**Background**

Operators of road tunnels and industrial plants want flames, smoke and overheating equipment found before people have to go in. They need an unmanned wheeled robot that patrols set routes, watches in visible and thermal light, sounds an alarm, reports over 5G and returns by itself to charge. We expect to build 30 a year.

**Goals**

- Patrol at 1.3 m/s or more, for 2.5 hours per charge at an average load of 250 W.
- Turn round within a circle of 1.2 m.
- Climb 15 degree ramps, and hold there with the power off.
- Cross hose ramps 30 mm high with one wheel, while every wheel keeps its grip.
- Place the cameras at least 0.9 m above the floor. They turn without end, and aim 30 degrees up and down at every bearing.
- Map the surroundings and notice obstacles ahead and on the way back to the dock.

**Constraints**

- It passes an 800 mm doorway, is at most 1,050 mm long and 1,300 mm high with the cameras in any position, and weighs at most 120 kg.
- Ground clearance is at least 100 mm.
- The charging dock exists: a 300 W contactless transmitter, centred 700 mm above the floor on a nose 150 mm long.
- Floors are wet, and water drips from above.
- Either end takes a push of 1,000 N, low down in the middle.
- People will lean on the camera head and turn it by hand. Neither that nor 150 N downward may damage it.
- An emergency stop is within reach on both sides. Staff can push a stranded robot away.
- The maker is a small robot workshop. It cannot carry hard moulds or press dies at this volume, and assembles by hand with ordinary tools.

# The design

**1. Steering: four driven wheels that skid**

The 1.2 m circle decides this. With car-type steering at 35 degrees of lock, a 498 mm wheelbase puts the centre of the turn 498/tan 35° = 711 mm from the rear axle's middle, and the outer tyre sweeps over 2 m. Two driven wheels with castors do turn on the spot, but a 100 mm castor meets a 30 mm step at 66 degrees and needs 2.3 times its load to climb it. A 330 mm tyre needs 0.7 times.

So I drive all four wheels and skid. Track is 583 mm and the tyres are 115 mm wide, which makes 698 mm overall. The robot sweeps a circle of about 1.05 m.

**2. Wheel torque follows from skidding, not from ramps**

At the 120 kg limit and a grip of 0.8, turning takes 0.8 × 1,177 N × 0.249 m = 234 N m. Shared over the track and two wheels a side, that is 234/0.583/2 × 0.165 = 33 N m a wheel. A 15 degree ramp takes only 305 N, or 13 N m a wheel.

- A 400 W servo gives 1.27 N m; a 30:1 gearbox at 94% makes 36 N m of it. That turns the robot up to a grip of 0.87; beyond it, the drive has 100 N m for 3 s.
- 87 rpm on a 165 mm radius is 1.5 m/s.
- A 0.6 N m spring-applied brake on each motor gives 18 N m a wheel, 436 N in all, against the ramp's 305 N. At 95 kg that stops the robot at 4.6 m/s² or 0.47 g. Brakes of 0.8 N m would reach 0.62 g, and I estimate tipping at about 0.74 g. The price is a way to a stop that is a third longer, and more downhill.

A motor with its brake is 121 mm long, and the hull offers 120 mm from its middle to the gearbox flange. An in-line drive cannot fit, so the gearbox turns the corner and the motor lies lengthwise. Box-tube collars widen the hull by 20 mm only where the gearboxes need it.

**3. Springing that keeps every wheel loaded**

A rigid frame lifts a wheel on the hose ramp. Here two equal arms, 92 mm between pivots, guide each upright, and a 35 N/mm coil-over damper stands above them. A 30 mm step under one wheel shares out as 7.5 mm at each corner, of about 17 mm available each way. The rate at the wheel is 35 × 0.555² = 10.8 N/mm, so loads shift by about 81 N of the 233 N a wheel carries at 95 kg.

A double cardan shaft with 14 mm square bores takes the torque to the moving axle. The axle runs in two 6004 bearings, 15 mm between centres. Skidding at 120 kg puts 235 N × 0.165 m / 0.015 m = 2.6 kN on each, and the weight adds 0.3 kN on the outer one, against about 5 kN static.

**4. A low steel hull for the heavy things**

The 24 V, 30 Ah battery lies crosswise between the motors, with 4 mm between the brakes and its bay. It slides out sideways: the tyres leave 168 mm, the pack is 130 mm wide. Hull sides and ends are 3 mm S235, laser-cut and welded, the sides folded first. A foam gasket, 6 mm thick in a 4 mm gap, seals the deck.

The bumper bar is 18 × 1.5 mm tube on stays 248 mm apart. As a simple beam under 1,000 N it sees 62 N m / 296 mm³ = 209 MPa; S235 yields at 235.

**5. A tall body instead of a mast**

A slim mast would lift the cameras too, but the computer, router, converters and charger would then have to go into a hull that is full. They stand on two aluminium levels inside a body 321 mm wide. Aluminium posts carry the roof plate and head, so the skin carries no equipment but two small sensors and the antenna sockets.

The skin is ABS, thermoformed to a mean wall of 3 mm in hollow tools, which suit 30 a year where injection moulds do not. A folded metal body would need a sealed joint at every corner. The upper part is split lengthwise, so that it closes round the head's collar after the head is wired. Its screws have shoulders and wide holes, because ABS and aluminium expand differently.

The charging coil sits behind the rear wall at 700 mm. That wall is 120 mm inside the bumper, within the dock nose's reach.

**6. Sensors**

The lidar stands on a pedestal ahead of the head. On top of the head it would see all round, but every pan movement would enter the map. The price is a blind sector behind, about 32 degrees for the head's base alone (54 mm of half width at 189 mm). Two ultrasonic sensors watch the way back. A flat laser scanner looks out of the 40 mm slot under the nose, and a depth camera through the front window.

**7. The head must survive hands**

A zoom camera and a thermal camera sit in separate pods at the ends of one tilt shaft, so they balance each other about the pan axis. Power and data pass a slip ring in the pan spindle.

- **Drive.** Each axis has a 0.18 N m stepper and a 44:1 worm. At 32% efficiency that gives 2.5 N m. Even with an estimated 6 kg all at the pods' 109 mm, reaching 60 degrees/s in 0.2 s takes 0.4 N m. The 4 degree lead angle should hold position without a brake.
- **Hand force.** A locked worm could damage the wheel's teeth when someone turns the head. So each bronze wheel is a slip clutch under a 1,000 N disc spring, and the pan wheel is set to slip at about 3.5 N m. Encoders sit on the output side, so a slip loses no angle.
- **Leaning.** 150 N on the middle of a pod tips the pan axis with 16.4 N m. Over 16 mm between the 6805 bearings that is 1.0 kN each, and 1.7 kN at the pod's far corner, 180 mm out, against about 2.6 kN static.
- **Tilt stops.** The controller allows 40 degrees, but a hand can force a pod further, and from about 50 degrees its sunshield would touch the lidar. So a pin on the tilt shaft meets fixed M5 screws at 45 degrees. 150 N × 0.116 m = 17.4 N m presses on it with 860 N, 7.7 mm outside the shaft: 860 N × 7.7 mm / 21.2 mm³ = 312 MPa in a hardened 6 mm pin, where a 4 mm one would see over 1,000. Each pod's M4 set screw is sunk 3 mm into the shaft, because on a mere flat it could slip; 17.4 N m / 10 mm = 1.7 kN shears its core with about 225 MPa.

**8. Stopping and rescue**

A stop button sits on each side wing. Either one cuts the drivers' torque and the head motors. A key switch at the rear releases the brakes from the battery, and its fourth contact keeps the drive off meanwhile. A fully flat battery cannot release them, so a capped socket under the key switch takes a portable 24 V pack, which must come with the robot and isn't among the model's parts yet. The brakes draw 4 × 5 W / 24 V = 0.8 A, and a diode in the battery's lead keeps the pack's current for them alone.

**Making, at 30 a year**

- Hull, deck, brackets, trays: laser-cut and folded; bends and welds replace tooling.
- Arms, uprights, yoke, covers: 6061 milled; the bearing seats within one piece are bored in one holding.
- Axles, spindle, hubs: turned.
- Fascias, neck, pedestal, head shell and lid: PA12 printed, which allows bosses and closed curves.
- Rails and posts: sawn aluminium profile.
- Gaskets: cut from foam or rubber sheet.
- Bought: wheels, gearmotors, cardan shafts, dampers, battery, electronics, cameras, lidar, bearings and seals.

**Assembly and service**

1. Weld and coat the hull; fit gearmotors and drivers.
2. Fit cardan shafts, arms, finished uprights and dampers, then the board, contactor and fuse box.
3. Plug in the deck's leads and close the deck. Their 300 mm loops let it be lifted while connected, once the stop buttons are unplugged outside.
4. Fit rails, bumpers, wheels and battery, then plinth and neck.
5. Lower in the equipped floor plate with its shell, then fit the tray, the roof plate and the head's base.
6. Build the head on the bench, mount it and plug it in.
7. Close the upper shells, right one first. The pedestal with the lidar comes last.

The main fuses open from outside. The tray is reached with the upper shells off; the floor plate only by lifting the tray.

**Check against the brief**

| Target | Verdict |
|---|---|
| 1.3 m/s | met, 1.5 m/s |
| 2.5 h at 250 W | met, 720 Wh / 250 W = 2.9 h with a new battery; the pack must be replaced once it has lost 13% of its capacity |
| 1.2 m circle | met, about 1.05 m |
| 15° ramp, drive and hold | met, 873 N and 436 N against 305 N; tipping under the brakes to be tested |
| 30 mm under one wheel | met by calculation; damping to be tested |
| Cameras at 0.9 m, endless turning, ±30° | met, 1,029 mm level and 980 mm at 40° down; ±40° at every bearing |
| Sensing ahead and behind | fitted; the lidar's blind sector to be tested |
| Finding fire, alarm, 5G | UV flame sensor, both cameras, 105 dB sounder and 5G router are in the model; smoke shows only in the cameras' pictures; detection and loudness on site to be tested |
| 800 × 1,050 × 1,300 mm | met, at most 702 × 928 mm as the springs work, and 1,148 mm with a pod tilted to its highest |
| 120 kg | met, 95 kg estimated |
| 100 mm clearance | met, 114 mm with the springs fully compressed |
| Dock | met in position; charging to be tested |
| Water | to be tested |
| 1,000 N at the ends | met on the bar, with 11% to spare; welds, feet and end plates to be tested |
| Head, 150 N and turning by hand | tilt stops and pan bearings met; pod joints, spindle clamping and slip torque to be tested |
| Stops, pushing away | stops missed: the buttons are only about 0.3 m above the floor, and ISO 13850 asks for 0.6 to 1.7 m; pushing to be tested, as it turns the gearboxes |

A trade-off I accept:

- The tilt stops, and the controller's limit short of them, cost the views steeper than 40 degrees, even where the pods would clear the lidar.

Still open before release:

- The bumper's upper horns are weaker than the bar: 1,000 N × 60 mm / 227 mm³ = 264 MPa in a post, above yield, and with 69 mm of lever up to 304 MPa in its stay. The brief's push lands lower, but posts and stays need thicker tube; 16 × 3 mm brings the stay to 202 MPa.
- The formed shell may thin to about 1 mm at its bottom corners. A trial forming has to show the wall there; if it is too weak, the sheet must be thicker.

To do next, and both hold up the robot's release:

1. Test the brakes for tipping.
2. Move the stop buttons to the body's sides, at least 0.6 m up, on the frame. The deck plug then needs more pins. Their seats on the frame, a sealed opening for each in the shell and the way of their leads have to be worked out; the model that follows doesn't have this change yet.

design.py (build123d, millimetres) builds the pieces and their assembly, and ends with product, the parts list, where each made piece names the folder of its shop programs. Its other words: bodies: what moves as one, the first standing still; joins: how the copies of a body hold; joints: a tree, each at 0 in the pose drawn; stops: copies that meet at the end of a range; loops: pins that close a linkage; couples: gears, screws, belts and cables; rolls: how it runs on the floor; springs: their two ends; cables: drawn only; order: each copy with the way it comes from, and how far; show: about six seconds of the product at work; along: threaded on before the wire is fixed; yearly: how many are made in a year; spec: the ratings, loads, sizes and flows of such a product; drives: what moves each axis; tools: tool points with their payload; tolerances: datums, sizes and fits that matter, by piece. Part 1 of 6:

FILE: design.py
"""Fire monitoring patrol robot: a sprung four-wheel skid-steer chassis, a covered equipment frame, a lidar and a two-pod pan-tilt head.

The front is toward -y and the robot's left toward +x. Pieces that occur once in the hull or the body have the robot's origin,
those of the head have theirs on the pan axis, at floor height; all others have their own.
"""

import functools
import math

from build123d import *


PITCH = {3: 0.5, 4: 0.7, 5: 0.8, 6: 1.0, 8: 1.25}  # ISO 261, coarse
CLEAR = {3: 3.4, 4: 4.5, 5: 5.5, 6: 6.6, 8: 9.0}  # ISO 273, medium
CLINCH_HOLE, STANDOFF_HOLE, PILOT_HOLE = {4: 5.4, 6: 8.7}, {3: 4.2, 4: 7.1}, 3.4  # the last for a 4.2 tapping screw
NYLON_D, NYLON_T, WASHER_T, WASHER_M4_T = 9, 0.8, 1, 0.8
PRESS, SLIP = 0.02, 0.02  # ISO 286: an N7 seat and a g6 shaft, under their nominal sizes
SIDES = (-1, 1)
UP, DOWN, LEFT, RIGHT, FRONT, REAR = (0, 0, 1), (0, 0, -1), (1, 0, 0), (-1, 0, 0), (0, -1, 0), (0, 1, 0)

# Wheels
WHEELBASE, TRACK = 498, 583
TYRE_D, TYRE_W, LUGS = 330, 115, 15
AXLE_Z = TYRE_D / 2
LUG_ROWS = [(-5, -4, 152, 164, 7), (6, 0, 152, 165, 7.5), (33, 10, 146, 160, 8), (45, 13, 136, 154, 7.5), (54.5, 14, 130, 141, 7)]  # across, degrees round, root, top, half width
RIM_R, RIM_LIP_R, RIM_W, RIM_T = 76, 87, 92, 2  # 6 inch rim
WHEEL_PCD, WHEEL_PILOT = 54, 30
CAP_D, CAP_T, CAP_SCREW_R, CAP_TRIANGLE_R = 124, 2.5, 10, 52
CAP_SLOTS = [(36, 52, 4), (45, 28, 3)]  # beside each side of the triangle: from the middle, length, width

# Suspension
ARM_L, ARM_W, ARM_T, ARM_DROOP, ARM_SWING = 92, 80, 16, 11, 11
ARM_BAR = (14, 34)  # the cross bar, from the inner pivot
ARM_DX, ARM_DZ = ARM_L * math.cos(math.radians(ARM_DROOP)), ARM_L * math.sin(math.radians(ARM_DROOP))
PIVOT_D, PIVOT_GAP, OUTER_X = 8, 80, 238
INNER_X, DRIVE_Z = OUTER_X - ARM_DX, AXLE_Z + ARM_DZ
BUSH_D, BUSH_L, BUSH_FLANGE, BUSH_PLAY = 10, 10, 1, 0.2
UPRIGHT_W, UPRIGHT_EAR_R, UPRIGHT_X0, UPRIGHT_X1, UPRIGHT_BORE = 56, 10, 267, 297, 37
FORK_W = UPRIGHT_W + 2 * (BUSH_FLANGE + BUSH_PLAY)
BRACKET_T, BRACKET_W, BRACKET_PLAY = 4, 82, 0.4  # its outside is as wide as the pivots' shoulders are long
ARM_INNER_W = BRACKET_W - 2 * (BUSH_FLANGE + BRACKET_PLAY)
BRACKET_SCREWS = [(s * 22, 286) for s in SIDES]
DAMPER_L, DAMPER_ANGLE, DAMPER_EYE_W, DAMPER_SLOT, DAMPER_SLOT_X, DAMPER_SLOT_R = 125, 44, 16, 16.4, 14, 5.5
DAMPER_X = OUTER_X - DAMPER_L * math.cos(math.radians(DAMPER_ANGLE))
DAMPER_Z = AXLE_Z + PIVOT_GAP / 2 + DAMPER_L * math.sin(math.radians(DAMPER_ANGLE))
DAMPER_FORK, DAMPER_EAR_R, DAMPER_EAR_H, DAMPER_EAR_TAB = 17, 11, 42, 20  # the gap between the ears that carry its top eye
SPRING_D, SPRING_WIRE, SPRING_COILS, SPRING_Z0, SPRING_L = 36, 5, 7, 24, 66

# Wheel drive
SHAFT_D, DRIVE_SQUARE = 18, 14  # DIN 808 square bores
GEARBOX, GEARBOX_L, GEARBOX_PILOT, GEARBOX_PCD, WHEEL_RATIO = 62, 118, 50, 70, 30  # a bevel stage, then two planetary ones
MOTOR, MOTOR_X, MOTOR_Y, MOTOR_L, BRAKE_L = 60, GEARBOX / 2 - GEARBOX_L, 56, 92, 29  # its axis from the gearbox's flange, its own flange from the output's axis
MOTOR_PLUG, MOTOR_PLUG_Y = (14, 42, 15), 123
GEARBOX_LIFT, GEARBOX_SLOT = 64, 20  # each unit goes in above its twin, and its shaft slides down a slot
CARDAN_D, CARDAN_HALF, CARDAN_BORE_L, CARDAN_THROAT, CARDAN_L, CARDAN_OUTER_X = 32, 34, 20, 16, 68, 225  # DIN 808
CARDAN_DROOP = math.degrees(math.asin(ARM_DZ / CARDAN_L))
CARDAN_X, CARDAN_PLUNGE = CARDAN_OUTER_X - CARDAN_L * math.cos(math.radians(CARDAN_DROOP)), (-1, 2.5)  # the inner hub slides on its greased square
WHEEL_BEARING, WHEEL_BEARING_X, WHEEL_SPACER_L = (20, 42, 12), (270, 285), 3  # 6004-2RS, sealed on both sides
RETAINER_T, RETAINER_BORE, RETAINER_SCREW_Z, AXLE_SHOULDER_D, V_RING_GAP = 3, 28, 36, 26, 6  # V-rings of type A
AXLE_FLANGE_D, AXLE_FLANGE_X0, AXLE_FLANGE_X1, AXLE_NOSE_X, RIM_DISC_T = 72, UPRIGHT_X1 + RETAINER_T + V_RING_GAP, 313, 322, 3
AXLE_NUT = (20, 32, 9, 26)  # KMK 4
AXLE_END_X, AXLE_THREAD_X = CARDAN_OUTER_X + CARDAN_HALF - CARDAN_BORE_L + 0.7, CARDAN_OUTER_X + CARDAN_HALF

# Hull
HULL_T, HULL_X, HULL_Y, HULL_Z0, HULL_Z1, HULL_FLANGE_X = 3, 100, 347, 135, 327, 129
HULL_END_Y = HULL_Y + HULL_T
HULL_RIM_W, HULL_RIM_Z, DECK_GASKET_W, DECK_GASKET_T = 13, HULL_Z1 - 4, 10, 6  # the deck bears on the flanges and squeezes the foam by a third
DRIVE_COLLAR, DRIVE_COLLAR_L, DRIVE_COLLAR_Z, DRIVE_OPENING = (80, 160, 6), 20, 222, (70, 145, 4)  # a ring of box tube that widens the hull for each gearbox
GEARBOX_X = HULL_X + DRIVE_COLLAR_L
BRACKET_X = GEARBOX_X + HULL_T
BAY_T, BAY_X, BAY_Y, BAY_Z0, BAY_H = 2, 171, 68, 150, 96
BAY_Z1, BAY_MID = BAY_Z0 + BAY_H, BAY_Z0 + BAY_H / 2
DOOR_W, DOOR_H, DOOR_T, DOOR_PAD_T, DOOR_FRAME_T, WELD_GAP = 200, 122, 2, 10, 4, 0.15
BAY_OPENING = (2 * BAY_Y + 0.8, BAY_H + 2 * WELD_GAP, 2 * BAY_T)
DOOR_SCREWS = [(a * 60, b * 54.5) for a in SIDES for b in SIDES]  # reached between the tyres
FOAM_T, FOAM_GAP = 2, 1.3  # closed-cell seals, free and squeezed
FOAM_SINK = FOAM_T - FOAM_GAP
BATTERY, BATTERY_HANDLE, BATTERY_CHANNEL, BATTERY_PLUG, BATTERY_PLUG_Y = (327, 130, 88), (68, 116, 24), (46, 30), (30, 28, 16), -40  # its length includes the handle
BATTERY_FACE_X, BATTERY_HANDLE_Z, BATTERY_KEY_AT = BATTERY[0] / 2 - BATTERY_HANDLE[0], 28, (84, 40)
BATTERY_PAD, BATTERY_PAD_RAMP, BATTERY_PAD_Y = (200, 10, 4.5), (25, 2), 55
DRIVER, DRIVER_Y, DRIVER_Z = (30, 92, 74), 152, 272
DRIVER_SCREWS = [(-36, -27), (36, 27)]
STOP_LEAD_Z, STOP_PLUG_Z, LAMP_LEAD, LAMP_LEAD_D = 290, (-14, 45), (72, 288), 3
MAIN_SWITCH_Z, MAIN_SWITCH_L, SWITCH_STUD, SWITCH_STUD_X, RELEASE_X, RELEASE_BLOCK = 200, 39, 10, 12, -60, (40, 30, 50)  # in the rear plate
RELEASE_ROWS, RELEASE_SOCKET_Z = (8, 30, 19), 160  # the release switch's rows of terminals, from its back; the socket lies under it
FUSE_BOX, FUSE_BOX_AT, FUSE_BOX_PITCH = (64, 52, 31), (60, 186), 68  # in the rear plate
CHASSIS_BOARD, CHASSIS_BOARD_AT, CHASSIS_BOARD_HOLES = (132, 64), (0, -30), (124, 56)
CHASSIS_PLUGS = {"supply": (22, 25), "contactor": (-22, 25), "body bus": (2, 25), "drive bus": (0, -25), "front lamps": (-20, -25), "rear lamps": (20, -25),
                 "front brakes": (-46, -25), "rear brakes": (-46, 25), "left stop": (48, 25), "right stop": (48, -25)}
CONTACTOR, CONTACTOR_AT, MINUS_BAR, MINUS_BAR_AT, UNIT_LUG, STUD_PITCH = (46, 46, 44), (-46, 36), (44, 46, 16), (46, 36), (28, 14), 22
BATTERY_LEAD_AT, BATTERY_LEAD_HOLE, GROMMET_HOLE, DECK_PLUG_Z = (0, 24), 40, 12, (-12, 44)

# Deck, wings and fascias
DECK_T, DECK_FLAT_X, DECK_SLOPE, DECK_END_Y, DECK_NOTCH = 2, 132, 30, 400, ((72, 372), (105, 397))
DECK_Z = HULL_Z1 + DECK_T
DECK_EDGE = [(400, 0), (396, 38), (230, 55), (200, 56), (192, 50), (103, 52), (80, 128), (34, 128), (24, 122)]  # y, down the slope
WING_T, WING_Y, WING_ROOT, WING_TIP, WING_DROP = 2, 230, (113, 74), (86, 138), 68
WING_WINDOW, WING_WINDOW_AT, DECK_NICK = (16, 12, 3), (24, 32), (10, 2.5)  # the window lies in each cheek, from its tip and its fold
WING_STUDS = [(s * 185, 34) for s in SIDES]  # flush under the paint
STOP_S, STOP_HOLE, STOP_RING_D, STOP_RING_T, STOP_SCREW_R = 94, 22.5, 66, 2, 29  # IEC 60947 22 mm panel hole
STOP_NOTCH, STOP_NUT_HOLE = (3.2, 12.9), 42  # IEC 60947 key notch; the nut bears on the ring alone
# x; the deck's edge y; the top; then y and z of the brow's top and front, the nose and the chin; the bottom at the hull
FASCIA_ROWS = [(72, 371.5, 332, 381, (400, 316), (408, 294), (402, 252), 232), (105, 396.5, 330, 401, (407, 319), (413, 272), (406, 258), 240),
               (133, 400.5, 330, 405, (410, 319), (413, 274), (404, 264), 248), (166, 396.5, 311, 400, (404, 305), (406, 292), (398, 283), 268)]
FASCIA_SCREWS = [(a * 112, z) for a in SIDES for z in (264, 308)]  # beside the hull, reached from the wheel's side
FASCIA_STEP, FASCIA_STEP_H = [(60, 371), (53, 378)], 1  # a sunk panel on its top: x, y
FASCIA_DRAINS = [((132, 19), 322), ((40, 4), 234)]  # through the ledge under the deck's edge, and through the chin: size, height
LAMP_X, LAMP_Z, LAMP_FLOOR_Y, LAMP = 120, 294, 397, (36, 5, 14)

# Bumpers
BUMPER_D, BUMPER_WALL, BUMPER_Y, BUMPER_Z, HORN_Z = 18, 1.5, 455, 172, 241
BUMPER_KINK_X, BUMPER_KINK, BUMPER_BEND_R, BUMPER_TAIL, HORN_X = 161, 30, 40, 52, 62
POST_D, POST_X, FOOT_T, FOOT_SCREWS = 16, 124, 4, [(16, -20), (16, 20)]
POST_L, STAY_GAP = HORN_Z - BUMPER_Z - 9, 8.1
STAY_L = BUMPER_Y - HULL_END_Y - FOOT_T

# Rails and plinth
PROFILE, PROFILE_CORE, POST_THREAD, RAIL_X, RAIL_L = 20, 4.2, 15, 115, 620  # 20 x 20, slot 6
RAIL_SCREW_Y, PAN_SCREW_Y = (-302, -140, 140, 302), 80
PAN_T, PAN_X, PAN_Y, PAN_Z0 = 4, 138.5, 302, DECK_Z + PROFILE
SKIRT_T, SKIRT_Y, SKIRT_R, SKIRT_SCREW_Y, SKIRT_SCREW_Z = 1.5, 330, 25, (-267, 0, 267), 337
SKIRT_H, SKIRT_STRIP_L, SKIRT_LEG_Y = PAN_Z0 + PAN_T - DECK_Z - 1, 610, 3
PLINTH_X, PLINTH_Y, PLINTH_Z0, PLINTH_H, PLINTH_R, PLINTH_NOSE_R = 150, 349, PAN_Z0 + PAN_T, 35, 45, 16
PLINTH_WELL, PLINTH_SKIN, PLINTH_SCREWS = (126, 130), 4, [(12, -285), (12, 285), (70, -139), (70, 139)]
SEAM = 0.6
NECK_X, NECK_Y, NECK_CHAMFER, NECK_Z0, NECK_SCREW_Z, NECK_BLEND = 135, 163, 35, PLINTH_Z0 + PLINTH_H, (402, 418), 4
PILLAR_X, PILLAR_Y = 95, 115

# Body
BODY_W, BODY_L, BODY_Y, BODY_Z0, BODY_SEAM_Z, BODY_Z1 = 321, 700, -6, 428, 682, 842
HEAD_Y = 32
BODY_R, BODY_END_R, BODY_BOTTOM_R, SHELL_T = 38, 60, 25, 3
DRAFT, GLUE = math.tan(math.radians(1.1)), 0.05  # both shells narrow away from their seam
BODY_FRONT, BODY_REAR = BODY_Y - BODY_L / 2, BODY_Y + BODY_L / 2
HUMP_H, HUMP_FOOT, HUMP_TOP, HUMP_BLENDS, HUMP_HOLE = 48, (103, 84, 134), (98, 66, 112), (10, 6), 156  # front radius, rear radius, distance between them
STRIP_T, UPPER_STRIP, LOWER_STRIP = 0.5, (661, 28), (472, 30)  # middle, width
WINDOW, WINDOW_Z, PANE_T = (88, 22), 472, 2
SLIT_Z, SLIT_W, SLIT_ANGLE, SLIT_Y, SLIT_SAW_D, SLIT_DEPTH = 494, 3, 70, 297, 63, 8  # the saw runs round each corner from that angle, and along the side to y
ANTENNA_X, ANTENNA_Z, ANTENNA_HOLE = 117, 568, 6.5
SEAM_FOAM_T, SEAM_GAP = 3, 2  # the waist's and the roof seam's foam, free and squeezed
LAP_W, LAP_T, LAP_Z0, LAP_GAP = 20, 2.5, 688, 6  # straps under the roof's seam, and how far they stay off the hump's hole
COVER_SCREW_Y, SIDE_SCREW_Z, ROOF_SCREW_X = (-271, 190), 704, 114
SIDE_SCREW_X = BODY_W / 2 - DRAFT * (SIDE_SCREW_Z - NYLON_D / 2 - BODY_SEAM_Z)
SHOULDER_D, SHOULDER_THREAD, SIDE_SHOULDER, ROOF_SHOULDER = 4, 4.5, 8, SHELL_T  # DIN 923 M3: the shells' screws seat on the frame, and leave the ABS free to move
SIDE_HOLE, ROOF_SLOT, LIP_PAD = 6, (5.6, 4.2), (30, 20, 6)  # the pads press the shells' tool side against the washers, whatever their wall
SONAR_X, SONAR_Z, SONAR_HOLE, SONAR_L = 90, 540, 18, 16  # they watch the way back to the dock
SCANNER_Y, SCANNER_Z, SCANNER_HOLE = -292, 392, 46
BELLY_WELL, BELLY_SCREWS = (220, 260), [(a * 115, y) for a in SIDES for y in (-270, 270)]

# Frame and equipment
FLOOR_T, FLOOR_Z0, FLOOR, FLOOR_R = 4, BODY_Z0 + SHELL_T + 8, (280, 648), 30
FLOOR_Z = FLOOR_Z0 + FLOOR_T
TRAY_T, TRAY_Z0, TRAY_Y, TRAY_LIP_Z, TRAY_TAB_W, COIL_Z = 3, 664, (-292, 321), 714, 90, 700
TRAY_Z, TRAY_X = TRAY_Z0 + TRAY_T, SIDE_SCREW_X + NYLON_T - SIDE_SHOULDER  # 4 clear of the formed shells' inner side
ROOF_T, ROOF_X, ROOF_Y, ROOF_LEAD_HOLE, LIDAR_LEAD_WAY = 5, 119, (-279, 225), 30, 70
ROOF_WINDOWS = [((-55, -66), (60, 56)), ((55, -66), (60, 56)), ((0, 155), (140, 90))]  # the plate backs the shells' seam between the front two
ROOF_Z = BODY_Z1 - SHELL_T
ROOF_Z0 = ROOF_Z - ROOF_T
LOWER_POSTS = [(a * 122, b * PILLAR_Y) for a in SIDES for b in SIDES]
UPPER_POSTS = [(a * 104, y) for a in SIDES for y in (-200, 160)]
FAN, FAN_PITCH, FAN_X, FAN_Y = 60, 50, 62, 275
FAN_DUCT, FAN_GASKET_W, FAN_GASKET_T = (184, 64), 8, 12
FLOOR_LEADS, TRAY_LEADS = ((0, 4), (90, 64)), ((0, HEAD_Y), (120, 110))
EAR_L, EAR_T = 12, 2
# place, size, and where the screws stand across the ear at each end
COMPUTER = ((0, -140), (160, 190, 76), (-60, 60))
CONVERTERS = [((x, 105), (54, 100, 32), (0,)) for x in (-58, 0, 58)]
IMU = ((100, 5), (40, 48, 24), (0,))
USB_HUB = ((-104, 5), (40, 48, 24), (0,))
SOUNDER = ((0, FAN_Y), (48, 40, 30), (0,))
BODY_FUSES = ((108, 38), (56, 100, 34), (0,))
ANTENNA = ((-108, 42), (56, 96, 14), (0,))
ROUTER = ((0, -215), (132, 96, 44), (0,))
SWITCH = ((-58, -85), (80, 100, 30), (0,))
LIDAR_BOX = ((58, -85), (76, 90, 30), (0,))
CHARGER = ((0, 215), (140, 104, 42), (0,))
HEAD_SOCKET = ((-32, 120), (64, 30, 20), (0,))
STOP_RELAY = ((42, 120), (56, 30, 30), (0,))
SENSOR_FEET, SCANNER_PITCH, DEPTH_CAMERA_PITCH, COIL_SCREWS = [(-42, -282), (42, -282)], 40, 45, [(-25, 728), (25, 728)]

# Lidar
LIDAR_Y, LIDAR_D, LIDAR_H, LIDAR_FINS = -189, 87, 76, 28
PEDESTAL, PEDESTAL_H, PEDESTAL_WALL, PEDESTAL_SCREW, PEDESTAL_EYE_Z = 126, 48, 4, 75, 866
PEDESTAL_FLANGE, PEDESTAL_FLANGE_R, PEDESTAL_FLANGE_T, PEDESTAL_BEVEL, PEDESTAL_BLEND = 176, 9, 2.5, 7, 3  # the flange runs out thin on the roof
PEDESTAL_BOSS, PEDESTAL_BOSS_HOLE = 9, 12  # the bosses stand on the roof plate, through the shells
PEDESTAL_SEAL, PEDESTAL_SEAL_R, PEDESTAL_SEAL_W, PEDESTAL_LIP = 170, 6, 5, 1
LIDAR_LEAD_Z, LIDAR_LEAD_HOLE, LIDAR_PLUG_D, LIDAR_PLUG_NUT_L = 862, 20, 16, 14  # the hole passes either plug of the lead
LIDAR_PLATE, LIDAR_PLATE_T, LIDAR_PLATE_PITCH, LIDAR_PITCH, LIDAR_COUNTERBORE = 104, 15, 86, 48, 6.5
LIDAR_Z = BODY_Z1 + PEDESTAL_H + LIDAR_PLATE_T

# Worm gears of the head
MODULE, TEETH, WORM_D, WORM_LEAD, WORM_CENTRES = 1, 44, 14, 3.15, 29.06  # the centres are set in slots
LEAD_ANGLE = math.degrees(math.asin(MODULE / WORM_D))
WORM_THREAD_L, WORM_HUB, WORM_JOURNAL_X, WORM_BEARING = 20, (15.5, 22.5), (-22.8, -18), (6, 15, 5)  # 696; it takes the thrust both ways
GEAR_W, GEAR_NOSE, GEAR_BORE, BACKLASH = 8, (28.5, 6), 20, 0.02
# Each wheel is a slip clutch: 1000 N on two greased faces let it go at about 3.5 N m, over the drive's 2.5 peak
CLUTCH_PLATE, CLUTCH_PIN, CLUTCH_PIN_R, CLUTCH_PIN_Z = (20.2, 41, 2), (2, 5), 7, GEAR_W / 2 + 1.1  # the pin keys the plate to the shaft
CLUTCH_SPRING, CLUTCH_SPRING_H = (20.4, 40, 1), 1.35  # DIN 2093 C 40, 2.3 high when free
CLUTCH_TOP = GEAR_W / 2 + CLUTCH_PLATE[2] + CLUTCH_SPRING_H
SUPPORT_WASHER, CIRCLIP, CIRCLIP_GROOVE_W = (20, 28, 2), (19, 24, 1.2), 1.3  # DIN 988 S 20 x 28, DIN 471 20 x 1.2
STEPPER, STEPPER_L, STEPPER_PITCH, STEPPER_PILOT, STEPPER_X, STEPPER_THREAD = 42, 25, 31, 22, 26, 4.5  # NEMA 17
STEPPER_SCREW_X, STEPPER_COUNTERBORE = 0, 6  # the two long screws, in the bracket's wall
WORM_FOOT, WORM_SCREWS, WORM_WALL_Y, WORM_LEGS = 25, [(-12, 16), (10, 16)], 11.5, (-26, -18, 22)
MESH_TRAVEL, MESH_SLOT_W, MESH_RECESS_W, MESH_GRIP = 1.5, 4.6, 10, 4.5
WORM_HUB_R, WORM_BORE_L, WORM_PILOT_L, WORM_BRACKET_HOLE, WORM_END_THREAD = 7, 17, 10, 12, 8.5
WORM_RETAINER, WORM_RETAINER_T, WORM_RETAINER_Z = [(-10.5, 16), (4.5, 16), (4.5, -16), (-10.5, -16)], 3, 12
FLAT, SET_POCKET = 1, (4.1, 3)  # the pods' set screws stand in flat-bottomed pockets of the tilt shaft

# Head
PAN_POSE = -360 / TEETH
COLLAR_D, COLLAR_Z0, COLLAR_H, COLLAR_GAP = 184, BODY_Z1 + HUMP_H, 22, 3
COLLAR_NECK, COLLAR_NECK_L, COLLAR_SEAL = (142, 148), 9, (148.1, 160, 10)  # the shells close on the seal from the sides
BASE, BASE_Z0, BASE_H, BASE_PITCH, BASE_LUG_T, BASE_SCALLOP_R = 108, COLLAR_Z0 + COLLAR_H, 40, 88, 5, 22
BASE_Z1, BASE_SET_Z, BASE_SET_DEPTH, STANDOFF_D, STANDOFF_THREAD = BASE_Z0 + BASE_H, (922, 940), 26, 14, 13
HOUSING, HOUSING_FOOT, HOUSING_Z0, HOUSING_Z1, HOUSING_R, HOUSING_T = (120, 128), (115, 123), 956, 1069, 10, 2.5
GASKET_T, GASKET_SQUEEZED = 2, 1.5
GASKET_SINK = (GASKET_T - GASKET_SQUEEZED) / 2
PAN_RACE, PAN_SEAL_WELL, PAN_DRAIN_W = (32, 45, 1), 42, 10  # a DIN 988 ring
PAN_SEAL_Z = HOUSING_Z0 - PAN_RACE[2] - V_RING_GAP
LID_GASKET_T, LID_GAP = 3, 1.8  # closed-cell foam, soft enough for the lid to squeeze between its screws
LID_Z0, LID_FLANGE, LID_Z1, LID_SCREWS = HOUSING_Z1 + LID_GAP, 5, 1096, [(a * 33, b * 58) for a in SIDES for b in SIDES]
TILT_Z, SEAL_X, SEAL_D, HUB_HOLE = 1036, 60.5, 50, 39
SEAL_PLATE_W, SEAL_PLATE_SCREWS, SEAL_PLATE_SINK, SET_SCREW_WAY = 56, [(-21, -9), (21, -9)], 4, 4.2
PLATE_GASKET, PLATE_GASKET_T, PLATE_GAP = 3, 6, 2
SPINDLE_D, SPINDLE_Z0, SPINDLE_BORE, PAN_BEARING, SPINDLE_NUT = 25, 914, 12, (25, 37, 7), (20, 32, 6, 26)  # 6805, DIN 981 KM 4
SLIP_RING_D, SLIP_RING_L, SLIP_RING_SINK = 12.5, 26, 3
YOKE_Z0, YOKE_T, YOKE_BOSS_D, YOKE_BOSS_H, YOKE_BORE, YOKE_Y = 959, 8, 45, 26, 32, (-36, 53)
YOKE_Z, PAN_BEARING_Z = YOKE_Z0 + YOKE_T, (959, 975)
PAN_WORM_Z = YOKE_Z + WORM_FOOT
YOKE_SCREWS = [(-20, -26), (20, -26), (-36, 28)]
CHEEK_X, CHEEK_T, CHEEK_BORE, CHEEK_DOWELS, CHEEK_SCREWS, TILT_BEARING = 41, 10, 28, (-31, 1), (-21.5, -8.5), (20, 32, 7)  # 6804
CHEEK_MID, TILT_GEAR_X = CHEEK_X + CHEEK_T / 2, WORM_FOOT - CHEEK_X
TILT_SHAFT_X, TILT_BODY_D, TILT_BORE, TILT_LEAD_X, TILT_LEAD_HOLE = 66, 25, 11, 18, 12
STOP_PIN_X, STOP_PIN, TILT_STOPS = 37, (6, 18), [(-19.5, 9), (19.5, 9)]  # the pin meets the screws' heads at 45.5 degrees
HEAD_BOARD, HEAD_BOARD_Z, HEAD_BOARD_PITCH, BOARD_SPACER = (100, 84), 1016, 60, (3.2, 6, 3)
HEAD_PLUGS = {"tilt motor": -35.5, "tilt encoder": -24.5, "wiper": -13, "lamp": -3, "cameras": 4.5, "supply": 14.5, "pan encoder": 26.5, "pan motor": 37.5}  # along its top edge
ROTOR_ARM_T, ROTOR_ARM_SCREWS, ROTOR_HOLE = 1.5, [(-8, 1001), (1, 1001)], 9
ROTOR_ARM_X, ROTOR_ARM_Y, ROTOR_LEG_Y = -10, (-28, 7), -13
PAN_RING, TILT_RING, TILT_RING_X = (18, 32, 3), (TILT_BODY_D, 32, 3), 31
ENCODER_HEAD, ENCODER_PITCH, ENCODER_GAP, ENCODER_TRAVEL = (10, 14, 5), 8, 0.5, 1  # each head faces its ring's middle, and is set to the gap in slots

# Camera pods
POD_X, POD_W, POD_H, POD_WALL, POD_R, POD_Y0, POD_Y1 = 109, 90, 100, 3, 8, -71, 87
HUB_D, HUB_X0, HUB_PILOT, HUB_PCD, HUB_COUNTERBORE = 38, 51.5, 24, 29, 6
HUB_SET_X, HUB_GRIP = 55, 7
HUB_L = POD_X - POD_W / 2 - HUB_X0
FRONT_COVER_T, REAR_COVER_T, SPIGOT_L = 7, 5, 4
POD_FACE_Y = POD_Y0 - GASKET_SQUEEZED - FRONT_COVER_T
TIE_RODS, TIE_ROD_L = [(-34, 39), (34, -39)], 175
GLASS_D, GLASS_T, GLASS_SEAL_D, ZOOM_Z, THERMAL_Z = 47, 3, 53, -7, 2
COVER_BEVEL = 1  # round the front covers and the zoom window
LAMP_PANE, LAMP_PANE_Z = (50, 21), 33
ZOOM_SADDLE_H, THERMAL_SADDLE_H, SADDLE_W, SADDLE_L, SADDLE_SCREW_Y = 8, 25, 30, 40, (-34, -10)
WIPER_AT, WIPER_L, WIPER_PARK, WIPER_SWEEP, WIPER_BLADE_T, WIPER_PRESS = (-33, -24), 66, 5, 105, 1, 0.5
WIPER_HUB_R, WIPER_FLANK, WIPER_ARM_Z, WIPER_SET_Z, WIPER_SET_DEPTH = 6, 3, (5, 9), 5, 7
WIPER_BORE, WIPER_GLAND, WIPER_LAND, WIPER_RING, WIPER_NOSE_D = 3.2, (5.4, 2), 1.5, (3, 1.5), 8  # the motor's nose closes the O-ring's gland
POD_PANEL, POD_PANEL_Y, POD_PAD = (125, 66, 2), 12, (16, 44, 3)  # on each pod's outer side, and under its floor
SHIELD_T, SHIELD_GAP, SHIELD_Y, SHIELD_SKIRT, SHIELD_SCREW_Y = 1.5, 4, (-102, 94), (44, 28), (-50, 60)


def facing(point, way):
    """A place at point whose z axis points that way."""
    return Location(Plane(point, z_dir=way))


def square(pitch):
    return [(a * pitch / 2, b * pitch / 2) for a in SIDES for b in SIDES]


def ring_of(radius, count, start=0):
    return [(radius * math.cos(t := math.radians(start + k * 360 / count)), radius * math.sin(t)) for k in range(count)]


def mirrored(half):
    """A whole outline from the half that has positive first coordinates."""
    return [*half, *((-u, v) for u, v in reversed(half) if u)]


def outline(points, radius=0, plane=Plane.XY):
    with BuildSketch(plane) as sketch:
        Polygon(*points, align=None)
        if radius:
            fillet(sketch.vertices(), radius)
    face = sketch.sketch.face()
    return face if face.normal_at().dot(plane.z_dir) > 0 else -face


def folded(points, t, radius, plane):
    """The section of a sheet whose middle line runs through points, with that inner radius at each bend."""
    with BuildSketch(plane) as sketch:
        with BuildLine():
            FilletPolyline(*points, radius=radius + t / 2)
        trace(line_width=t)
    return sketch.sketch


def tapped(d, depth):
    """A blind metric thread with its tap drill's run-out, at the current locations."""
    Hole(d / 2, depth)
    Hole((d - PITCH[d]) / 2, depth + 2 * PITCH[d])


def countersunk(d, depth):
    """A clearance hole for an ISO 10642 head, at the current locations."""
    CounterSinkHole(CLEAR[d] / 2, 1.12 * d, depth, 90)


def turned(profile, axis=Axis.Z, mode=Mode.ADD):
    """Revolves points (radius, along the axis) into the current part."""
    plane = Plane.XZ if axis == Axis.Z else Plane.YX
    revolve(outline(profile, plane=plane), axis, mode=mode)


SLOPE = Plane((DECK_FLAT_X, 0, DECK_Z), x_dir=FRONT, z_dir=(math.sin(math.radians(DECK_SLOPE)), 0, math.cos(math.radians(DECK_SLOPE))))  # the deck's left side: x runs forward, y down the slope
HALF_TURNS = (Rot(0, 0, 0), Rot(0, 0, 180))


# Wheels


def make_tyre():
    """13 x 5.00-6 lug tyre, axis x; the chevrons on top point to -y."""
    half, crown = TYRE_W / 2, TYRE_D / 2
    bead = RIM_W / 2 - RIM_T

    with BuildPart() as lug:
        loft([outline([(-w, root), (w, root), (w - 3, top), (3 - w, top)], plane=Plane.YZ.offset(x)).rotate(Axis.X, -turn) for x, turn, root, top, w in LUG_ROWS], ruled=True)
    with BuildPart() as tyre:
        with BuildSketch(Plane.XY):
            with BuildLine():
                Polyline((0, crown - 8), (0, RIM_R), (bead, RIM_R), (bead, RIM_LIP_R), (bead + 4, RIM_LIP_R + 1))
                ThreePointArc((bead + 4, RIM_LIP_R + 1), (half - 3, 103), (half - 1.5, 118))
                Polyline((half - 1.5, 118), (half, 119), (half, 122), (half - 1.5, 123))
                ThreePointArc((half - 1.5, 123), (half - 6, 139), (half - 16, crown - 16))
                TangentArc((0, crown - 8), (half - 16, crown - 16), tangent=(1, 0))
            make_face()
            mirror(about=Plane.YZ)
        revolve(axis=Axis.X)
        add([lug.part.rotate(Axis.X, k * 360 / LUGS) for k in range(LUGS)])
        add([lug.part.mirror(Plane.YZ).rotate(Axis.X, (k + 0.5) * 360 / LUGS) for k in range(LUGS)])
        revolve(outline([(bead - 7, RIM_R - 1), (bead - 7, 88), (half - 8, 108), (half - 10, 130), (36, 142), (0, crown - 15), (-36, 142), (10 - half, 130), (8 - half, 108), (7 - bead, 88), (7 - bead, RIM_R - 1)]), Axis.X, mode=Mode.SUBTRACT)
    return tyre.part


def make_rim():
    """Pressed steel rim 3.50 x 6 with its disc and valve, axis x, the outer side toward +x."""
    half, disc = RIM_W / 2, AXLE_FLANGE_X1 - TRACK / 2
    with BuildPart() as rim:
        turned([(RIM_R - RIM_T, -half + 3), (RIM_R + 1, -half), (RIM_LIP_R - 1, -half), (RIM_LIP_R - 1, RIM_T - half), (RIM_R, RIM_T - half), (RIM_R, half - RIM_T), (RIM_LIP_R - 1, half - RIM_T),
                (RIM_LIP_R - 1, half + 1), (RIM_LIP_R - 4, half + 1), (RIM_LIP_R - 6, half), (RIM_R, half), (RIM_R - RIM_T, half - 3), (RIM_R - RIM_T, half - 14), (RIM_R - 7, half - 18),
                (RIM_R - 10, disc + RIM_DISC_T), (WHEEL_PILOT / 2 + 0.1, disc + RIM_DISC_T), (WHEEL_PILOT / 2 + 0.1, disc), (RIM_R - 8, disc), (RIM_R - 5, half - 20), (RIM_R - RIM_T, half - 18)], Axis.X)
        with Locations(Plane.YZ.offset(disc + RIM_DISC_T)):
            with Locations(*ring_of(WHEEL_PCD / 2, 4, 45)):
                Hole(CLEAR[8] / 2, RIM_DISC_T)
        with Locations(facing((half - 19, 0, RIM_R - 7), (1, 0, -0.25))):
            Cylinder(3.5, 22, align=(Align.CENTER, Align.CENTER, Align.MIN))
    return rim.part


def make_hub_cap():
    with BuildPart() as cap:
        with BuildSketch():
            Circle(CAP_D / 2)
            for radius, length, width in CAP_SLOTS:
                with PolarLocations(radius, 3, 60):
                    SlotOverall(length, width, rotation=90, mode=Mode.SUBTRACT)
            with Locations((-CAP_D / 2, 0)):
                Circle(7, mode=Mode.SUBTRACT)
        extrude(amount=CAP_T)
        extrude(outline(ring_of(CAP_TRIANGLE_R + 4, 3), 4, Plane.XY.offset(CAP_T)), 2)
        extrude(outline(ring_of(CAP_TRIANGLE_R - 3, 3), 2, Plane.XY.offset(CAP_T)), 2, mode=Mode.SUBTRACT)
        turned([(50, -4), (53, -4), (53, 0), (50, 0)])  # a knock sets this rib on the rim's disc
        with Locations(*[(x, y, CAP_T) for x, y in ring_of(CAP_SCREW_R, 3, 60)]):
            Hole(CLEAR[3] / 2, CAP_T)
    return cap.part


# Deck, wings, fascias and bumpers


def stop_holes(d):
    """The stop button's hole and its ring's four screws, at the current location."""
    Hole(d / 2, 3)
    with Locations(*ring_of(STOP_SCREW_R, 4, 45)):
        Hole(CLEAR[3] / 2, 3)


def stop_notch():
    """It keeps the button from turning as it is released."""
    Box(*STOP_NOTCH, 3 * STOP_RING_T, align=(Align.CENTER, Align.MIN, Align.CENTER), mode=Mode.SUBTRACT)


def make_deck():
    reach, slope = 140, math.radians(DECK_SLOPE)
    kink = (DECK_FLAT_X - DECK_T / 2 * math.tan(slope / 2), DECK_Z - DECK_T / 2)
    with BuildPart() as deck:
        extrude(folded(mirrored([(kink[0] + reach * math.cos(slope), kink[1] - reach * math.sin(slope)), kink]), DECK_T, DECK_T, Plane.XZ), DECK_END_Y, both=True)
        for turn in HALF_TURNS:
            edge = [(DECK_END_Y, 3), *DECK_EDGE[1:]]
            waste = [(DECK_END_Y + 5, reach + 5), (DECK_END_Y + 5, 3), *edge]
            extrude(outline(mirrored(waste), plane=Plane(turn * SLOPE.location)), 3, both=True, mode=Mode.SUBTRACT)
            notch = [*DECK_NOTCH, (DECK_FLAT_X - 4, DECK_END_Y), (DECK_FLAT_X - 4, DECK_END_Y + 5)]
            extrude(outline(mirrored(notch), plane=Plane(turn * Pos(0, 0, DECK_Z))), 3, both=True, mode=Mode.SUBTRACT)
            with BuildSketch(Plane(turn * Pos(0, 0, DECK_Z))):
                with Locations(*[(s * DECK_NOTCH[0][0], DECK_NOTCH[0][1]) for s in SIDES]):
                    SlotOverall(*DECK_NICK, rotation=90)
            extrude(amount=-DECK_T, mode=Mode.SUBTRACT)
            with Locations(turn * SLOPE.location * Pos(0, STOP_S)):
                stop_holes(STOP_NUT_HOLE)
            with Locations(turn * SLOPE.location), Locations(*WING_STUDS):
                Hole(2, DECK_T)
        with Locations(*[(s * RAIL_X, y, DECK_Z) for s in SIDES for y in RAIL_SCREW_Y]):
            Hole(CLEAR[6] / 2, DECK_T)
        with Locations((0, 0, DECK_Z)):
            Hole(STOP_HOLE / 2, DECK_T)  # the body's plug
    return deck.part


def make_wing():
    """The red plate under the deck's wing: its top face is z = 0, y runs down the slope."""
    root, tip = Vector(*WING_ROOT), Vector(*WING_TIP)
    along = (tip - root).normalized()
    with BuildPart() as wing:
        with BuildSketch(Plane.XY.offset(-WING_T)):
            add(outline(mirrored([(WING_Y, 22), (WING_Y, 58), (WING_Y - 10, 68), WING_ROOT, WING_TIP])))
            with Locations(*[(s * 149, 55) for s in SIDES]):
                SlotOverall(90, 8, mode=Mode.SUBTRACT)
        extrude(amount=WING_T)
        with BuildPart(mode=Mode.PRIVATE) as cheek:
            start = Plane(root + along * 5, x_dir=(along.Y, -along.X, 0), z_dir=-along)
            length = (tip - root).length - 5
            extrude(folded([(-1, -WING_T / 2), (1.5 * WING_T + 0.5, -WING_T / 2), (1.5 * WING_T + 0.5, -WING_DROP)], WING_T, WING_T, start), -length)
            face = Plane(root + along * 5, x_dir=along, z_dir=(along.Y, -along.X, 0))
            extrude(outline([(length + 1, 16), (length + 1, WING_DROP + 1), (length - 28, WING_DROP + 1)], plane=face.rotated((0, 0, 0))), 8, mode=Mode.SUBTRACT)
            with BuildSketch(face):
                with Locations((length / 2 - 3, 14)):
                    SlotOverall(length - 18, 4)
                with Locations((length - WING_WINDOW_AT[0], WING_WINDOW_AT[1])):
                    RectangleRounded(*WING_WINDOW)
            extrude(amount=8, mode=Mode.SUBTRACT)
        add([cheek.part, cheek.part.mirror(Plane.YZ)])
        with Locations((0, STOP_S, 0)):
            stop_holes(STOP_NUT_HOLE)
        with Locations(*WING_STUDS):
            Hole(CLEAR[4] / 2, WING_T)
    return wing.part


def make_stop_ring():
    with BuildPart() as ring:
        Cylinder(STOP_RING_D / 2, STOP_RING_T, align=(Align.CENTER, Align.CENTER, Align.MIN))
        with Locations((0, 0, STOP_RING_T)):
            stop_holes(STOP_HOLE)
        stop_notch()
    return ring.part


def make_stop_guard():
    with BuildPart() as guard:
        turned([(STOP_HOLE / 2, 0), (25, 0), (26, 18), (24, 40), (22, 40), (23.5, 18), (22.5, 2), (STOP_HOLE / 2, 2)])
        extrude(outline([(-11, 22), (11, 22), (19, 46), (-19, 46)], 5, Plane.XZ), 30, both=True, mode=Mode.SUBTRACT)
        stop_notch()
    return guard.part


def make_stop_button():
    """Its shoulder is z = 0."""
    with BuildPart() as button:
        turned([(0, -32), (10, -32), (10, -12), (11, -12), (11, 0), (14.5, 0), (14.5, 7), (10, 9), (10, 17), (15, 18), (15, 26), (12, 30), (0, 31.5)])
        Box(STOP_NOTCH[0] - 0.4, STOP_NOTCH[1] - 0.3, 3.5, align=(Align.CENTER, Align.MIN, Align.MAX))
    return button.part


def make_fascia():
    """The front one."""
    def skin(x, edge, top, brow_y, brow, nose, chin, bottom):
        under = HULL_Z1 - 0.6 - max(0, abs(x) - DECK_FLAT_X) * math.tan(math.radians(DECK_SLOPE)) - 0.5 * (abs(x) > DECK_FLAT_X)
        return outline([(-y, z) for y, z in ((HULL_END_Y, bottom), chin, nose, brow, (brow_y, top), (edge + 1, top), (edge + 1, under), (HULL_END_Y, under))], plane=Plane.YZ.offset(x))

    def room(x, edge, top, brow_y, brow, nose, chin, bottom):
        return outline([(-y, z) for y, z in ((HULL_END_Y - 1, bottom + 4), (LAMP_FLOOR_Y - 4, chin[1] + 2), (LAMP_FLOOR_Y - 4, brow[1] - 4), (HULL_END_Y - 1, top - 9))], plane=Plane.YZ.offset(x - 4 * (x > 160) + 4 * (x < -160)))

    rows = [*((-r[0], *r[1:]) for r in reversed(FASCIA_ROWS)), *FASCIA_ROWS]
    with BuildPart() as fascia:
        loft([skin(*r) for r in rows], ruled=True)
        loft([room(*r) for r in rows], ruled=True, mode=Mode.SUBTRACT)
        scoop = [(68, 298), (98, 277), (128, 277), (156, 291), (156, 299), (128, 311), (68, 309)]
        extrude(outline(mirrored(scoop), plane=Plane.XZ.offset(LAMP_FLOOR_Y)), 20, mode=Mode.SUBTRACT)
        with BuildSketch(Plane.XZ.offset(HULL_END_Y)):
            with Locations(*FASCIA_SCREWS):
                Circle(5.5)
        extrude(amount=LAMP_FLOOR_Y - HULL_END_Y - 3)
        with Locations(*[facing((x, -HULL_END_Y, z), REAR) for x, z in FASCIA_SCREWS]):
            Hole(PILOT_HOLE / 2, 16)
        with Locations(*[facing((s * LAMP_X, -LAMP_FLOOR_Y, LAMP_Z), FRONT) for s in SIDES]):
            Hole(4, 6)
        extrude(outline(mirrored([(x, -y) for x, y in FASCIA_STEP]), plane=Plane.XY.offset(FASCIA_ROWS[0][2] - FASCIA_STEP_H)), 2 * FASCIA_STEP_H, mode=Mode.SUBTRACT)
        for size, z in FASCIA_DRAINS:
            with Locations((0, -HULL_END_Y, z)):
                Box(*size, 12, align=(Align.CENTER, Align.MAX, Align.CENTER), mode=Mode.SUBTRACT)
    return fascia.part


def make_lamp():
    with BuildPart() as lamp:
        with BuildSketch(Plane.XZ):
            SlotOverall(LAMP[0], LAMP[2])
        extrude(amount=LAMP[1])
        with BuildSketch(Plane.XZ):
            Circle(3.9)
        extrude(amount=-8)
    return lamp.part


def bumper_tube(start_x=None):
    """A tube along x with its ends kinked toward +y; from start_x on, if it has one kink only."""
    kink = math.radians(BUMPER_KINK)
    end = [(BUMPER_KINK_X, 0), (BUMPER_KINK_X + BUMPER_TAIL * math.cos(kink), BUMPER_TAIL * math.sin(kink))]
    points = [(start_x, 0), *end] if start_x else [*((-x, y) for x, y in reversed(end)), *end]
    with BuildPart() as tube:
        with BuildLine() as path:
            FilletPolyline(*points, radius=BUMPER_BEND_R)
        with BuildSketch(Plane(path.wire() @ 0, z_dir=path.wire() % 0)):
            Circle(BUMPER_D / 2)
            Circle(BUMPER_D / 2 - BUMPER_WALL, mode=Mode.SUBTRACT)
        sweep(path=path.wire())
    return tube.part


def make_bumper_bar():
    return bumper_tube()


def make_bumper_horn():
    return bumper_tube(HORN_X)


def notched_tube(x0, x1, notches):
    with BuildPart() as tube:
        with BuildSketch(Plane.YZ.offset(x0)):
            Circle(POST_D / 2)
            Circle(POST_D / 2 - BUMPER_WALL, mode=Mode.SUBTRACT)
        extrude(amount=x1 - x0)
        with Locations(*[(x, 0, 0) for x in notches]):
            Cylinder(BUMPER_D / 2, 2 * POST_D, mode=Mode.SUBTRACT)
    return tube.part


def make_bumper_post():
    return notched_tube(-POST_L / 2, POST_L / 2, [s * (HORN_Z - BUMPER_Z) / 2 for s in SIDES])


def make_bumper_stay():
    return notched_tube(STAY_GAP, STAY_L, [0])


def make_bumper_foot():
    with BuildPart() as foot:
        extrude(outline([(-14, -14), (6, -29), (25, -29), (25, 29), (6, 29), (-14, 14)], 5), FOOT_T)
        with Locations(*[(x, y, FOOT_T) for x, y in FOOT_SCREWS]):
            Hole(CLEAR[6] / 2, FOOT_T)
        with Locations((0, 0, FOOT_T)):
            Hole(2.5, FOOT_T)  # vents the stay
    return foot.part


def make_tube_plug():  # its ribs are drawn as one smooth press fit
    with BuildPart() as plug:
        turned([(0, -10), (BUMPER_D / 2 - BUMPER_WALL - 0.5, -10), (BUMPER_D / 2 - BUMPER_WALL + 0.05, -9), (BUMPER_D / 2 - BUMPER_WALL + 0.05, 0), (BUMPER_D / 2, 0), (BUMPER_D / 2, 1.5), (BUMPER_D / 2 - 1.5, 2.5), (0, 2.5)])
    return plug.part


# Plinth


def make_skirt():
    """The front one: a U round the base pan."""
    x, y = PAN_X + SKIRT_T / 2, SKIRT_T / 2 - SKIRT_Y
    with BuildPart() as skirt:
        extrude(folded(mirrored([(x, -SKIRT_LEG_Y), (x, y)]), SKIRT_T, SKIRT_R - SKIRT_T, Plane.XY.offset(DECK_Z + 0.5)), SKIRT_H, dir=UP)
        with Locations(*[facing((s * (PAN_X + SKIRT_T), SKIRT_SCREW_Y[0], SKIRT_SCREW_Z), (s, 0, 0)) for s in SIDES]):
            Hole(CLEAR[4] / 2, SKIRT_T)
    return skirt.part


def make_skirt_strip():
    """The left one; it laps both skirts' legs."""
    with BuildPart() as strip:
        with BuildSketch(Plane.YZ.offset(PAN_X + SKIRT_T)):
            with Locations((0, DECK_Z + 0.5 + SKIRT_H / 2)):
                RectangleRounded(SKIRT_STRIP_L, SKIRT_H, 1)
            drilled_out((CLEAR[4], [(y, SKIRT_SCREW_Z) for y in SKIRT_SCREW_Y]))
        extrude(amount=SKIRT_T)
    return strip.part

def make_plinth_half():
    with BuildPart() as half:
        with BuildSketch(Plane.XY.offset(PLINTH_Z0)):
            RectangleRounded(2 * PLINTH_X, 2 * PLINTH_Y, PLINTH_R)
        extrude(amount=PLINTH_H)
        fillet(half.edges().filter_by(Plane.XY), PLINTH_NOSE_R)
        with BuildSketch(Plane.XY.offset(PLINTH_Z0)):
            RectangleRounded(2 * PLINTH_WELL[0], 2 * PLINTH_WELL[1], 12)
        extrude(amount=PLINTH_H, mode=Mode.SUBTRACT)
        split(bisect_by=Plane.YZ.offset(SEAM / 2))
        with BuildSketch(Plane.XY.offset(PLINTH_Z0)):
            with Locations(*[(74, s * 236) for s in SIDES]):
                RectangleRounded(104, 176, 22)
        extrude(amount=PLINTH_H - PLINTH_SKIN, mode=Mode.SUBTRACT)
        with Locations(*[facing((x, y, PLINTH_Z0), DOWN) for x, y in PLINTH_SCREWS]):
            Hole(PILOT_HOLE / 2, 15)
    return half.part


def make_neck():
    corners = mirrored([(NECK_X - NECK_CHAMFER, -NECK_Y), (NECK_X, NECK_CHAMFER - NECK_Y), (NECK_X, NECK_Y - NECK_CHAMFER), (NECK_X - NECK_CHAMFER, NECK_Y)])
    height, boss_x = BODY_Z0 - NECK_Z0 - 0.4, PILLAR_X + PROFILE / 2 + 0.1
    with BuildPart() as neck:
        with BuildSketch(Plane.XY.offset(NECK_Z0)):
            add(outline(corners, 12))
            add(offset(outline(corners, 12), -SHELL_T, mode=Mode.PRIVATE), mode=Mode.SUBTRACT)
            with Locations(*[(a * (boss_x + NECK_X - 1) / 2, b * PILLAR_Y) for a in SIDES for b in SIDES]):
                Rectangle(NECK_X - 1 - boss_x, 14)
        extrude(amount=height)
        with BuildSketch(Plane.XY.offset(NECK_Z0)):
            add(offset(outline(corners, 12), NECK_BLEND + 0.2, mode=Mode.PRIVATE))
            add(offset(outline(corners, 12), -1, mode=Mode.PRIVATE), mode=Mode.SUBTRACT)
        extrude(amount=0.8)
        fillet(neck.faces().filter_by(Plane.XY).group_by(Axis.Z)[1][0].inner_wires()[0].edges(), NECK_BLEND)
        with Locations(*[facing((a * NECK_X, b * PILLAR_Y, z), (a, 0, 0)) for a in SIDES for b in SIDES for z in NECK_SCREW_Z]):
            CounterBoreHole(CLEAR[4] / 2, 4, NECK_X - boss_x - 8, NECK_X - boss_x)
    return neck.part


# Body shells


def drafted(wall, z0, z1):
    """The body between two heights, wall inside its skin, with sharp corners."""
    lean = math.copysign(DRAFT, z0 + z1 - 2 * BODY_SEAM_Z)
    for size, plane, mode in ((BODY_W, Plane.XZ, Mode.ADD), (BODY_L, Plane.YZ, Mode.INTERSECT)):
        view = mirrored([(size / 2 - wall - lean * (z - BODY_SEAM_Z), z) for z in (z0, z1)])
        extrude(outline(view, plane=Plane(Pos(0, BODY_Y, 0) * plane.location)), BODY_L, both=True, mode=mode)


def steep(edges):
    return [e for e in edges if abs(e.tangent_at().Z) > 0.9]


@functools.cache
def tub(wall=0.0, top=BODY_SEAM_Z):
    """The lower body as a solid, wall inside its skin."""
    with BuildPart() as body:
        drafted(wall, BODY_Z0 + wall, top)
        fillet(steep(body.edges()), BODY_R - wall)
        fillet(body.edges().group_by(Axis.Z)[0], BODY_BOTTOM_R - wall)
    return body.part


def hump_section(height, wall):
    """The hump's outline at that height above the roof: two circles and their tangents."""
    leans = [(foot - top) / HUMP_H for foot, top in zip(HUMP_FOOT, HUMP_TOP)]
    front_r, rear_r = (HUMP_FOOT[k] - leans[k] * height - wall * math.hypot(1, leans[k]) for k in (0, 1))
    distance = HUMP_FOOT[2] - leans[2] * height - wall * (math.hypot(1, leans[1] + leans[2]) - math.hypot(1, leans[1]))
    z, lean = BODY_Z1 + height, (front_r - rear_r) / distance
    a, b = [(r * math.sqrt(1 - lean**2), y + r * lean, z) for r, y in ((front_r, HEAD_Y), (rear_r, HEAD_Y + distance))]
    flip = lambda p: (-p[0], p[1], z)
    return Face(Wire([Edge.make_three_point_arc(flip(a), (0, HEAD_Y - front_r, z), a), Edge.make_line(a, b),
                      Edge.make_three_point_arc(b, (0, HEAD_Y + distance + rear_r, z), flip(b)), Edge.make_line(flip(b), flip(a))]))


@functools.cache
def hood(wall=0.0, bottom=BODY_SEAM_Z + SEAM_GAP):
    """The upper body with its hump as a solid, wall inside its skin."""
    with BuildPart() as body:
        drafted(wall, bottom, BODY_Z1 - wall)
        fillet(body.edges().group_by(Axis.Z)[-1].filter_by(Axis.X), BODY_END_R - wall)
        fillet([e for e in body.edges() if abs(e.center().X) > BODY_W / 3 and e.center().Z > bottom + 1], BODY_R - wall)
        loft([hump_section(h - wall, wall) for h in (0, HUMP_H)], ruled=True)
        roof = max(body.faces().filter_by(Plane.XY), key=lambda f: len(f.inner_wires()))
        fillet(roof.inner_wires()[0].edges(), HUMP_BLENDS[0] + wall)
        fillet(body.faces().sort_by(Axis.Z)[-1].edges(), HUMP_BLENDS[1] - wall)
    return body.part


def front_wall(z):
    """The lower shell's outer face at that height, in the middle of the front."""
    return Plane((0, BODY_FRONT + DRAFT * (BODY_SEAM_Z - z), z), x_dir=LEFT, z_dir=(0, -1, -DRAFT))


def slit_way():
    """The middle of the saw that cuts the air slit in a corner: three points of an arc, and the end of a line."""
    x, y = (size / 2 - DRAFT * (BODY_SEAM_Z - SLIT_Z) - BODY_R for size in (BODY_W, BODY_L))
    r = BODY_R + SLIT_SAW_D / 2 - SLIT_DEPTH
    return [*((x + r * math.cos(math.radians(a)), y + r * math.sin(math.radians(a))) for a in (SLIT_ANGLE, SLIT_ANGLE / 2, 0)), (x + r, SLIT_Y)]


SLIT_WAY = slit_way()
SONAR_PLACES = [facing((s * SONAR_X, BODY_REAR - DRAFT * (BODY_SEAM_Z - SONAR_Z), SONAR_Z), (0, 1, -DRAFT)) for s in SIDES]


def make_lower_shell():
    with BuildPart() as shell:
        add(tub())
        add(tub(SHELL_T, BODY_SEAM_Z + 1), mode=Mode.SUBTRACT)
        with BuildSketch(Plane.XZ.offset(-BODY_FRONT)):
            with Locations((0, WINDOW_Z)):
                SlotOverall(*WINDOW)
            with Locations(*[(s * ANTENNA_X, ANTENNA_Z) for s in SIDES]):
                Circle(ANTENNA_HOLE / 2)
        extrude(amount=-10, mode=Mode.SUBTRACT)
        with Locations(*SONAR_PLACES):
            Hole(SONAR_HOLE / 2, SHELL_T + 1)
        with BuildSketch(Plane((0, BODY_Y, SLIT_Z))):
            SlotArc(Wire([Edge.make_three_point_arc(*SLIT_WAY[:3]), Edge.make_line(*SLIT_WAY[2:])]), SLIT_SAW_D)
            mirror(about=Plane.YZ)
            mirror(about=Plane.XZ)
        extrude(amount=SLIT_W / 2, both=True, mode=Mode.SUBTRACT)
        with BuildSketch(Plane.XY.offset(BODY_Z0)):
            RectangleRounded(*BELLY_WELL, 8)
            with Locations((0, SCANNER_Y)):
                Circle(SCANNER_HOLE / 2)
            with Locations((0, FAN_Y)), GridLocations(14, 0, 13, 1):
                SlotOverall(56, 8, rotation=90)
            with Locations(*BELLY_SCREWS):
                Circle(CLEAR[4] / 2)
        extrude(amount=SHELL_T, mode=Mode.SUBTRACT)
    return shell.part


@functools.cache
def make_left_shell():
    with BuildPart() as shell:
        add(hood())
        add(hood(SHELL_T, BODY_SEAM_Z - 1), mode=Mode.SUBTRACT)
        split(bisect_by=Plane.YZ.offset(SEAM_GAP / 2))
        with Locations((0, HEAD_Y, COLLAR_Z0)):
            Hole(HUMP_HOLE / 2, SHELL_T + 1)
        with BuildSketch(Plane.XY.offset(BODY_Z1)):
            with Locations((0, LIDAR_Y)):
                Circle(LIDAR_LEAD_WAY / 2 + 1)
            with Locations(*[(PEDESTAL_SCREW, LIDAR_Y + s * PEDESTAL_SCREW) for s in SIDES]):
                Circle(PEDESTAL_BOSS_HOLE / 2)
            with Locations(*[(ROOF_SCREW_X, y) for y in COVER_SCREW_Y]):
                SlotOverall(*ROOF_SLOT, rotation=90)
        extrude(amount=-SHELL_T, mode=Mode.SUBTRACT)
        with Locations(*[facing((SIDE_SCREW_X, y, SIDE_SCREW_Z), LEFT) for y in COVER_SCREW_Y]):
            Hole(SIDE_HOLE / 2, SHELL_T + 1)
    return shell.part


def make_right_shell():
    with BuildPart() as shell:
        add(make_left_shell().mirror(Plane.YZ))
    return shell.part


def seam_lap(y0, y1, z0):
    """A strap that is bonded under the right shell's edge, where the roof plate doesn't back the seam; the left shell lands on it."""
    with BuildPart() as lap:
        with Locations((0, y0, z0)):
            Box(LAP_W, y1 - y0, COLLAR_Z0 - z0, align=(Align.CENTER, Align.MIN, Align.MIN))
        add(hood(SHELL_T + GLUE, BODY_SEAM_Z), mode=Mode.INTERSECT)
        add(hood(SHELL_T + GLUE + LAP_T, BODY_SEAM_Z), mode=Mode.SUBTRACT)
    return lap.part


def make_front_lap():
    return seam_lap(BODY_FRONT, ROOF_Y[0] - 2, LAP_Z0)


def make_middle_lap():
    return seam_lap(HEAD_Y - HUMP_FOOT[0], HEAD_Y - HUMP_HOLE / 2 - LAP_GAP, ROOF_Z + 1)


def make_rear_lap():
    return seam_lap(HEAD_Y + HUMP_HOLE / 2 + LAP_GAP, BODY_REAR, LAP_Z0)


def seam_seal(stretch):
    """It is bonded on one of the three stretches of the left shell's edge, and meets the right shell face to face."""
    edge = make_left_shell().faces().filter_by(Plane.YZ).group_by(Axis.X)[0].sort_by(Axis.Y)[stretch]
    with BuildPart() as seal:
        extrude(edge.translate(((SEAM_FOAM_T - SEAM_GAP) / 2, 0, 0)), SEAM_FOAM_T, dir=RIGHT)
    return seal.part


def make_front_seam_seal():
    return seam_seal(0)


def make_middle_seam_seal():
    return seam_seal(1)


def make_rear_seam_seal():
    return seam_seal(2)


def make_waist_seal():
    with BuildPart() as seal:
        with BuildSketch():
            RectangleRounded(BODY_W, BODY_L, BODY_R)
            RectangleRounded(BODY_W - 2 * SHELL_T, BODY_L - 2 * SHELL_T, BODY_R - SHELL_T, mode=Mode.SUBTRACT)
        extrude(amount=SEAM_FOAM_T)
    return seal.part


def make_lip_pad():
    with BuildPart() as pad:
        with BuildSketch():
            RectangleRounded(*LIP_PAD[:2], 2)
            Circle(SIDE_HOLE / 2, mode=Mode.SUBTRACT)
        extrude(amount=LIP_PAD[2])
    return pad.part


def make_pedestal_seal():
    """A narrow rim under the flange, and a ring round each boss."""
    inside, corner = PEDESTAL_SEAL - 2 * PEDESTAL_SEAL_W, PEDESTAL_SEAL / 2 - PEDESTAL_SCREW
    with BuildPart() as seal:
        with BuildSketch():
            RectangleRounded(PEDESTAL_SEAL, PEDESTAL_SEAL, PEDESTAL_SEAL_R)
            Rectangle(inside, inside, mode=Mode.SUBTRACT)
            with Locations(*square(2 * PEDESTAL_SCREW)):
                Circle(corner - 0.5)
                Circle(PEDESTAL_BOSS / 2 + 0.2, mode=Mode.SUBTRACT)
        extrude(amount=FOAM_T)
    return seal.part


def make_collar_seal():
    return sleeve(*COLLAR_SEAL)
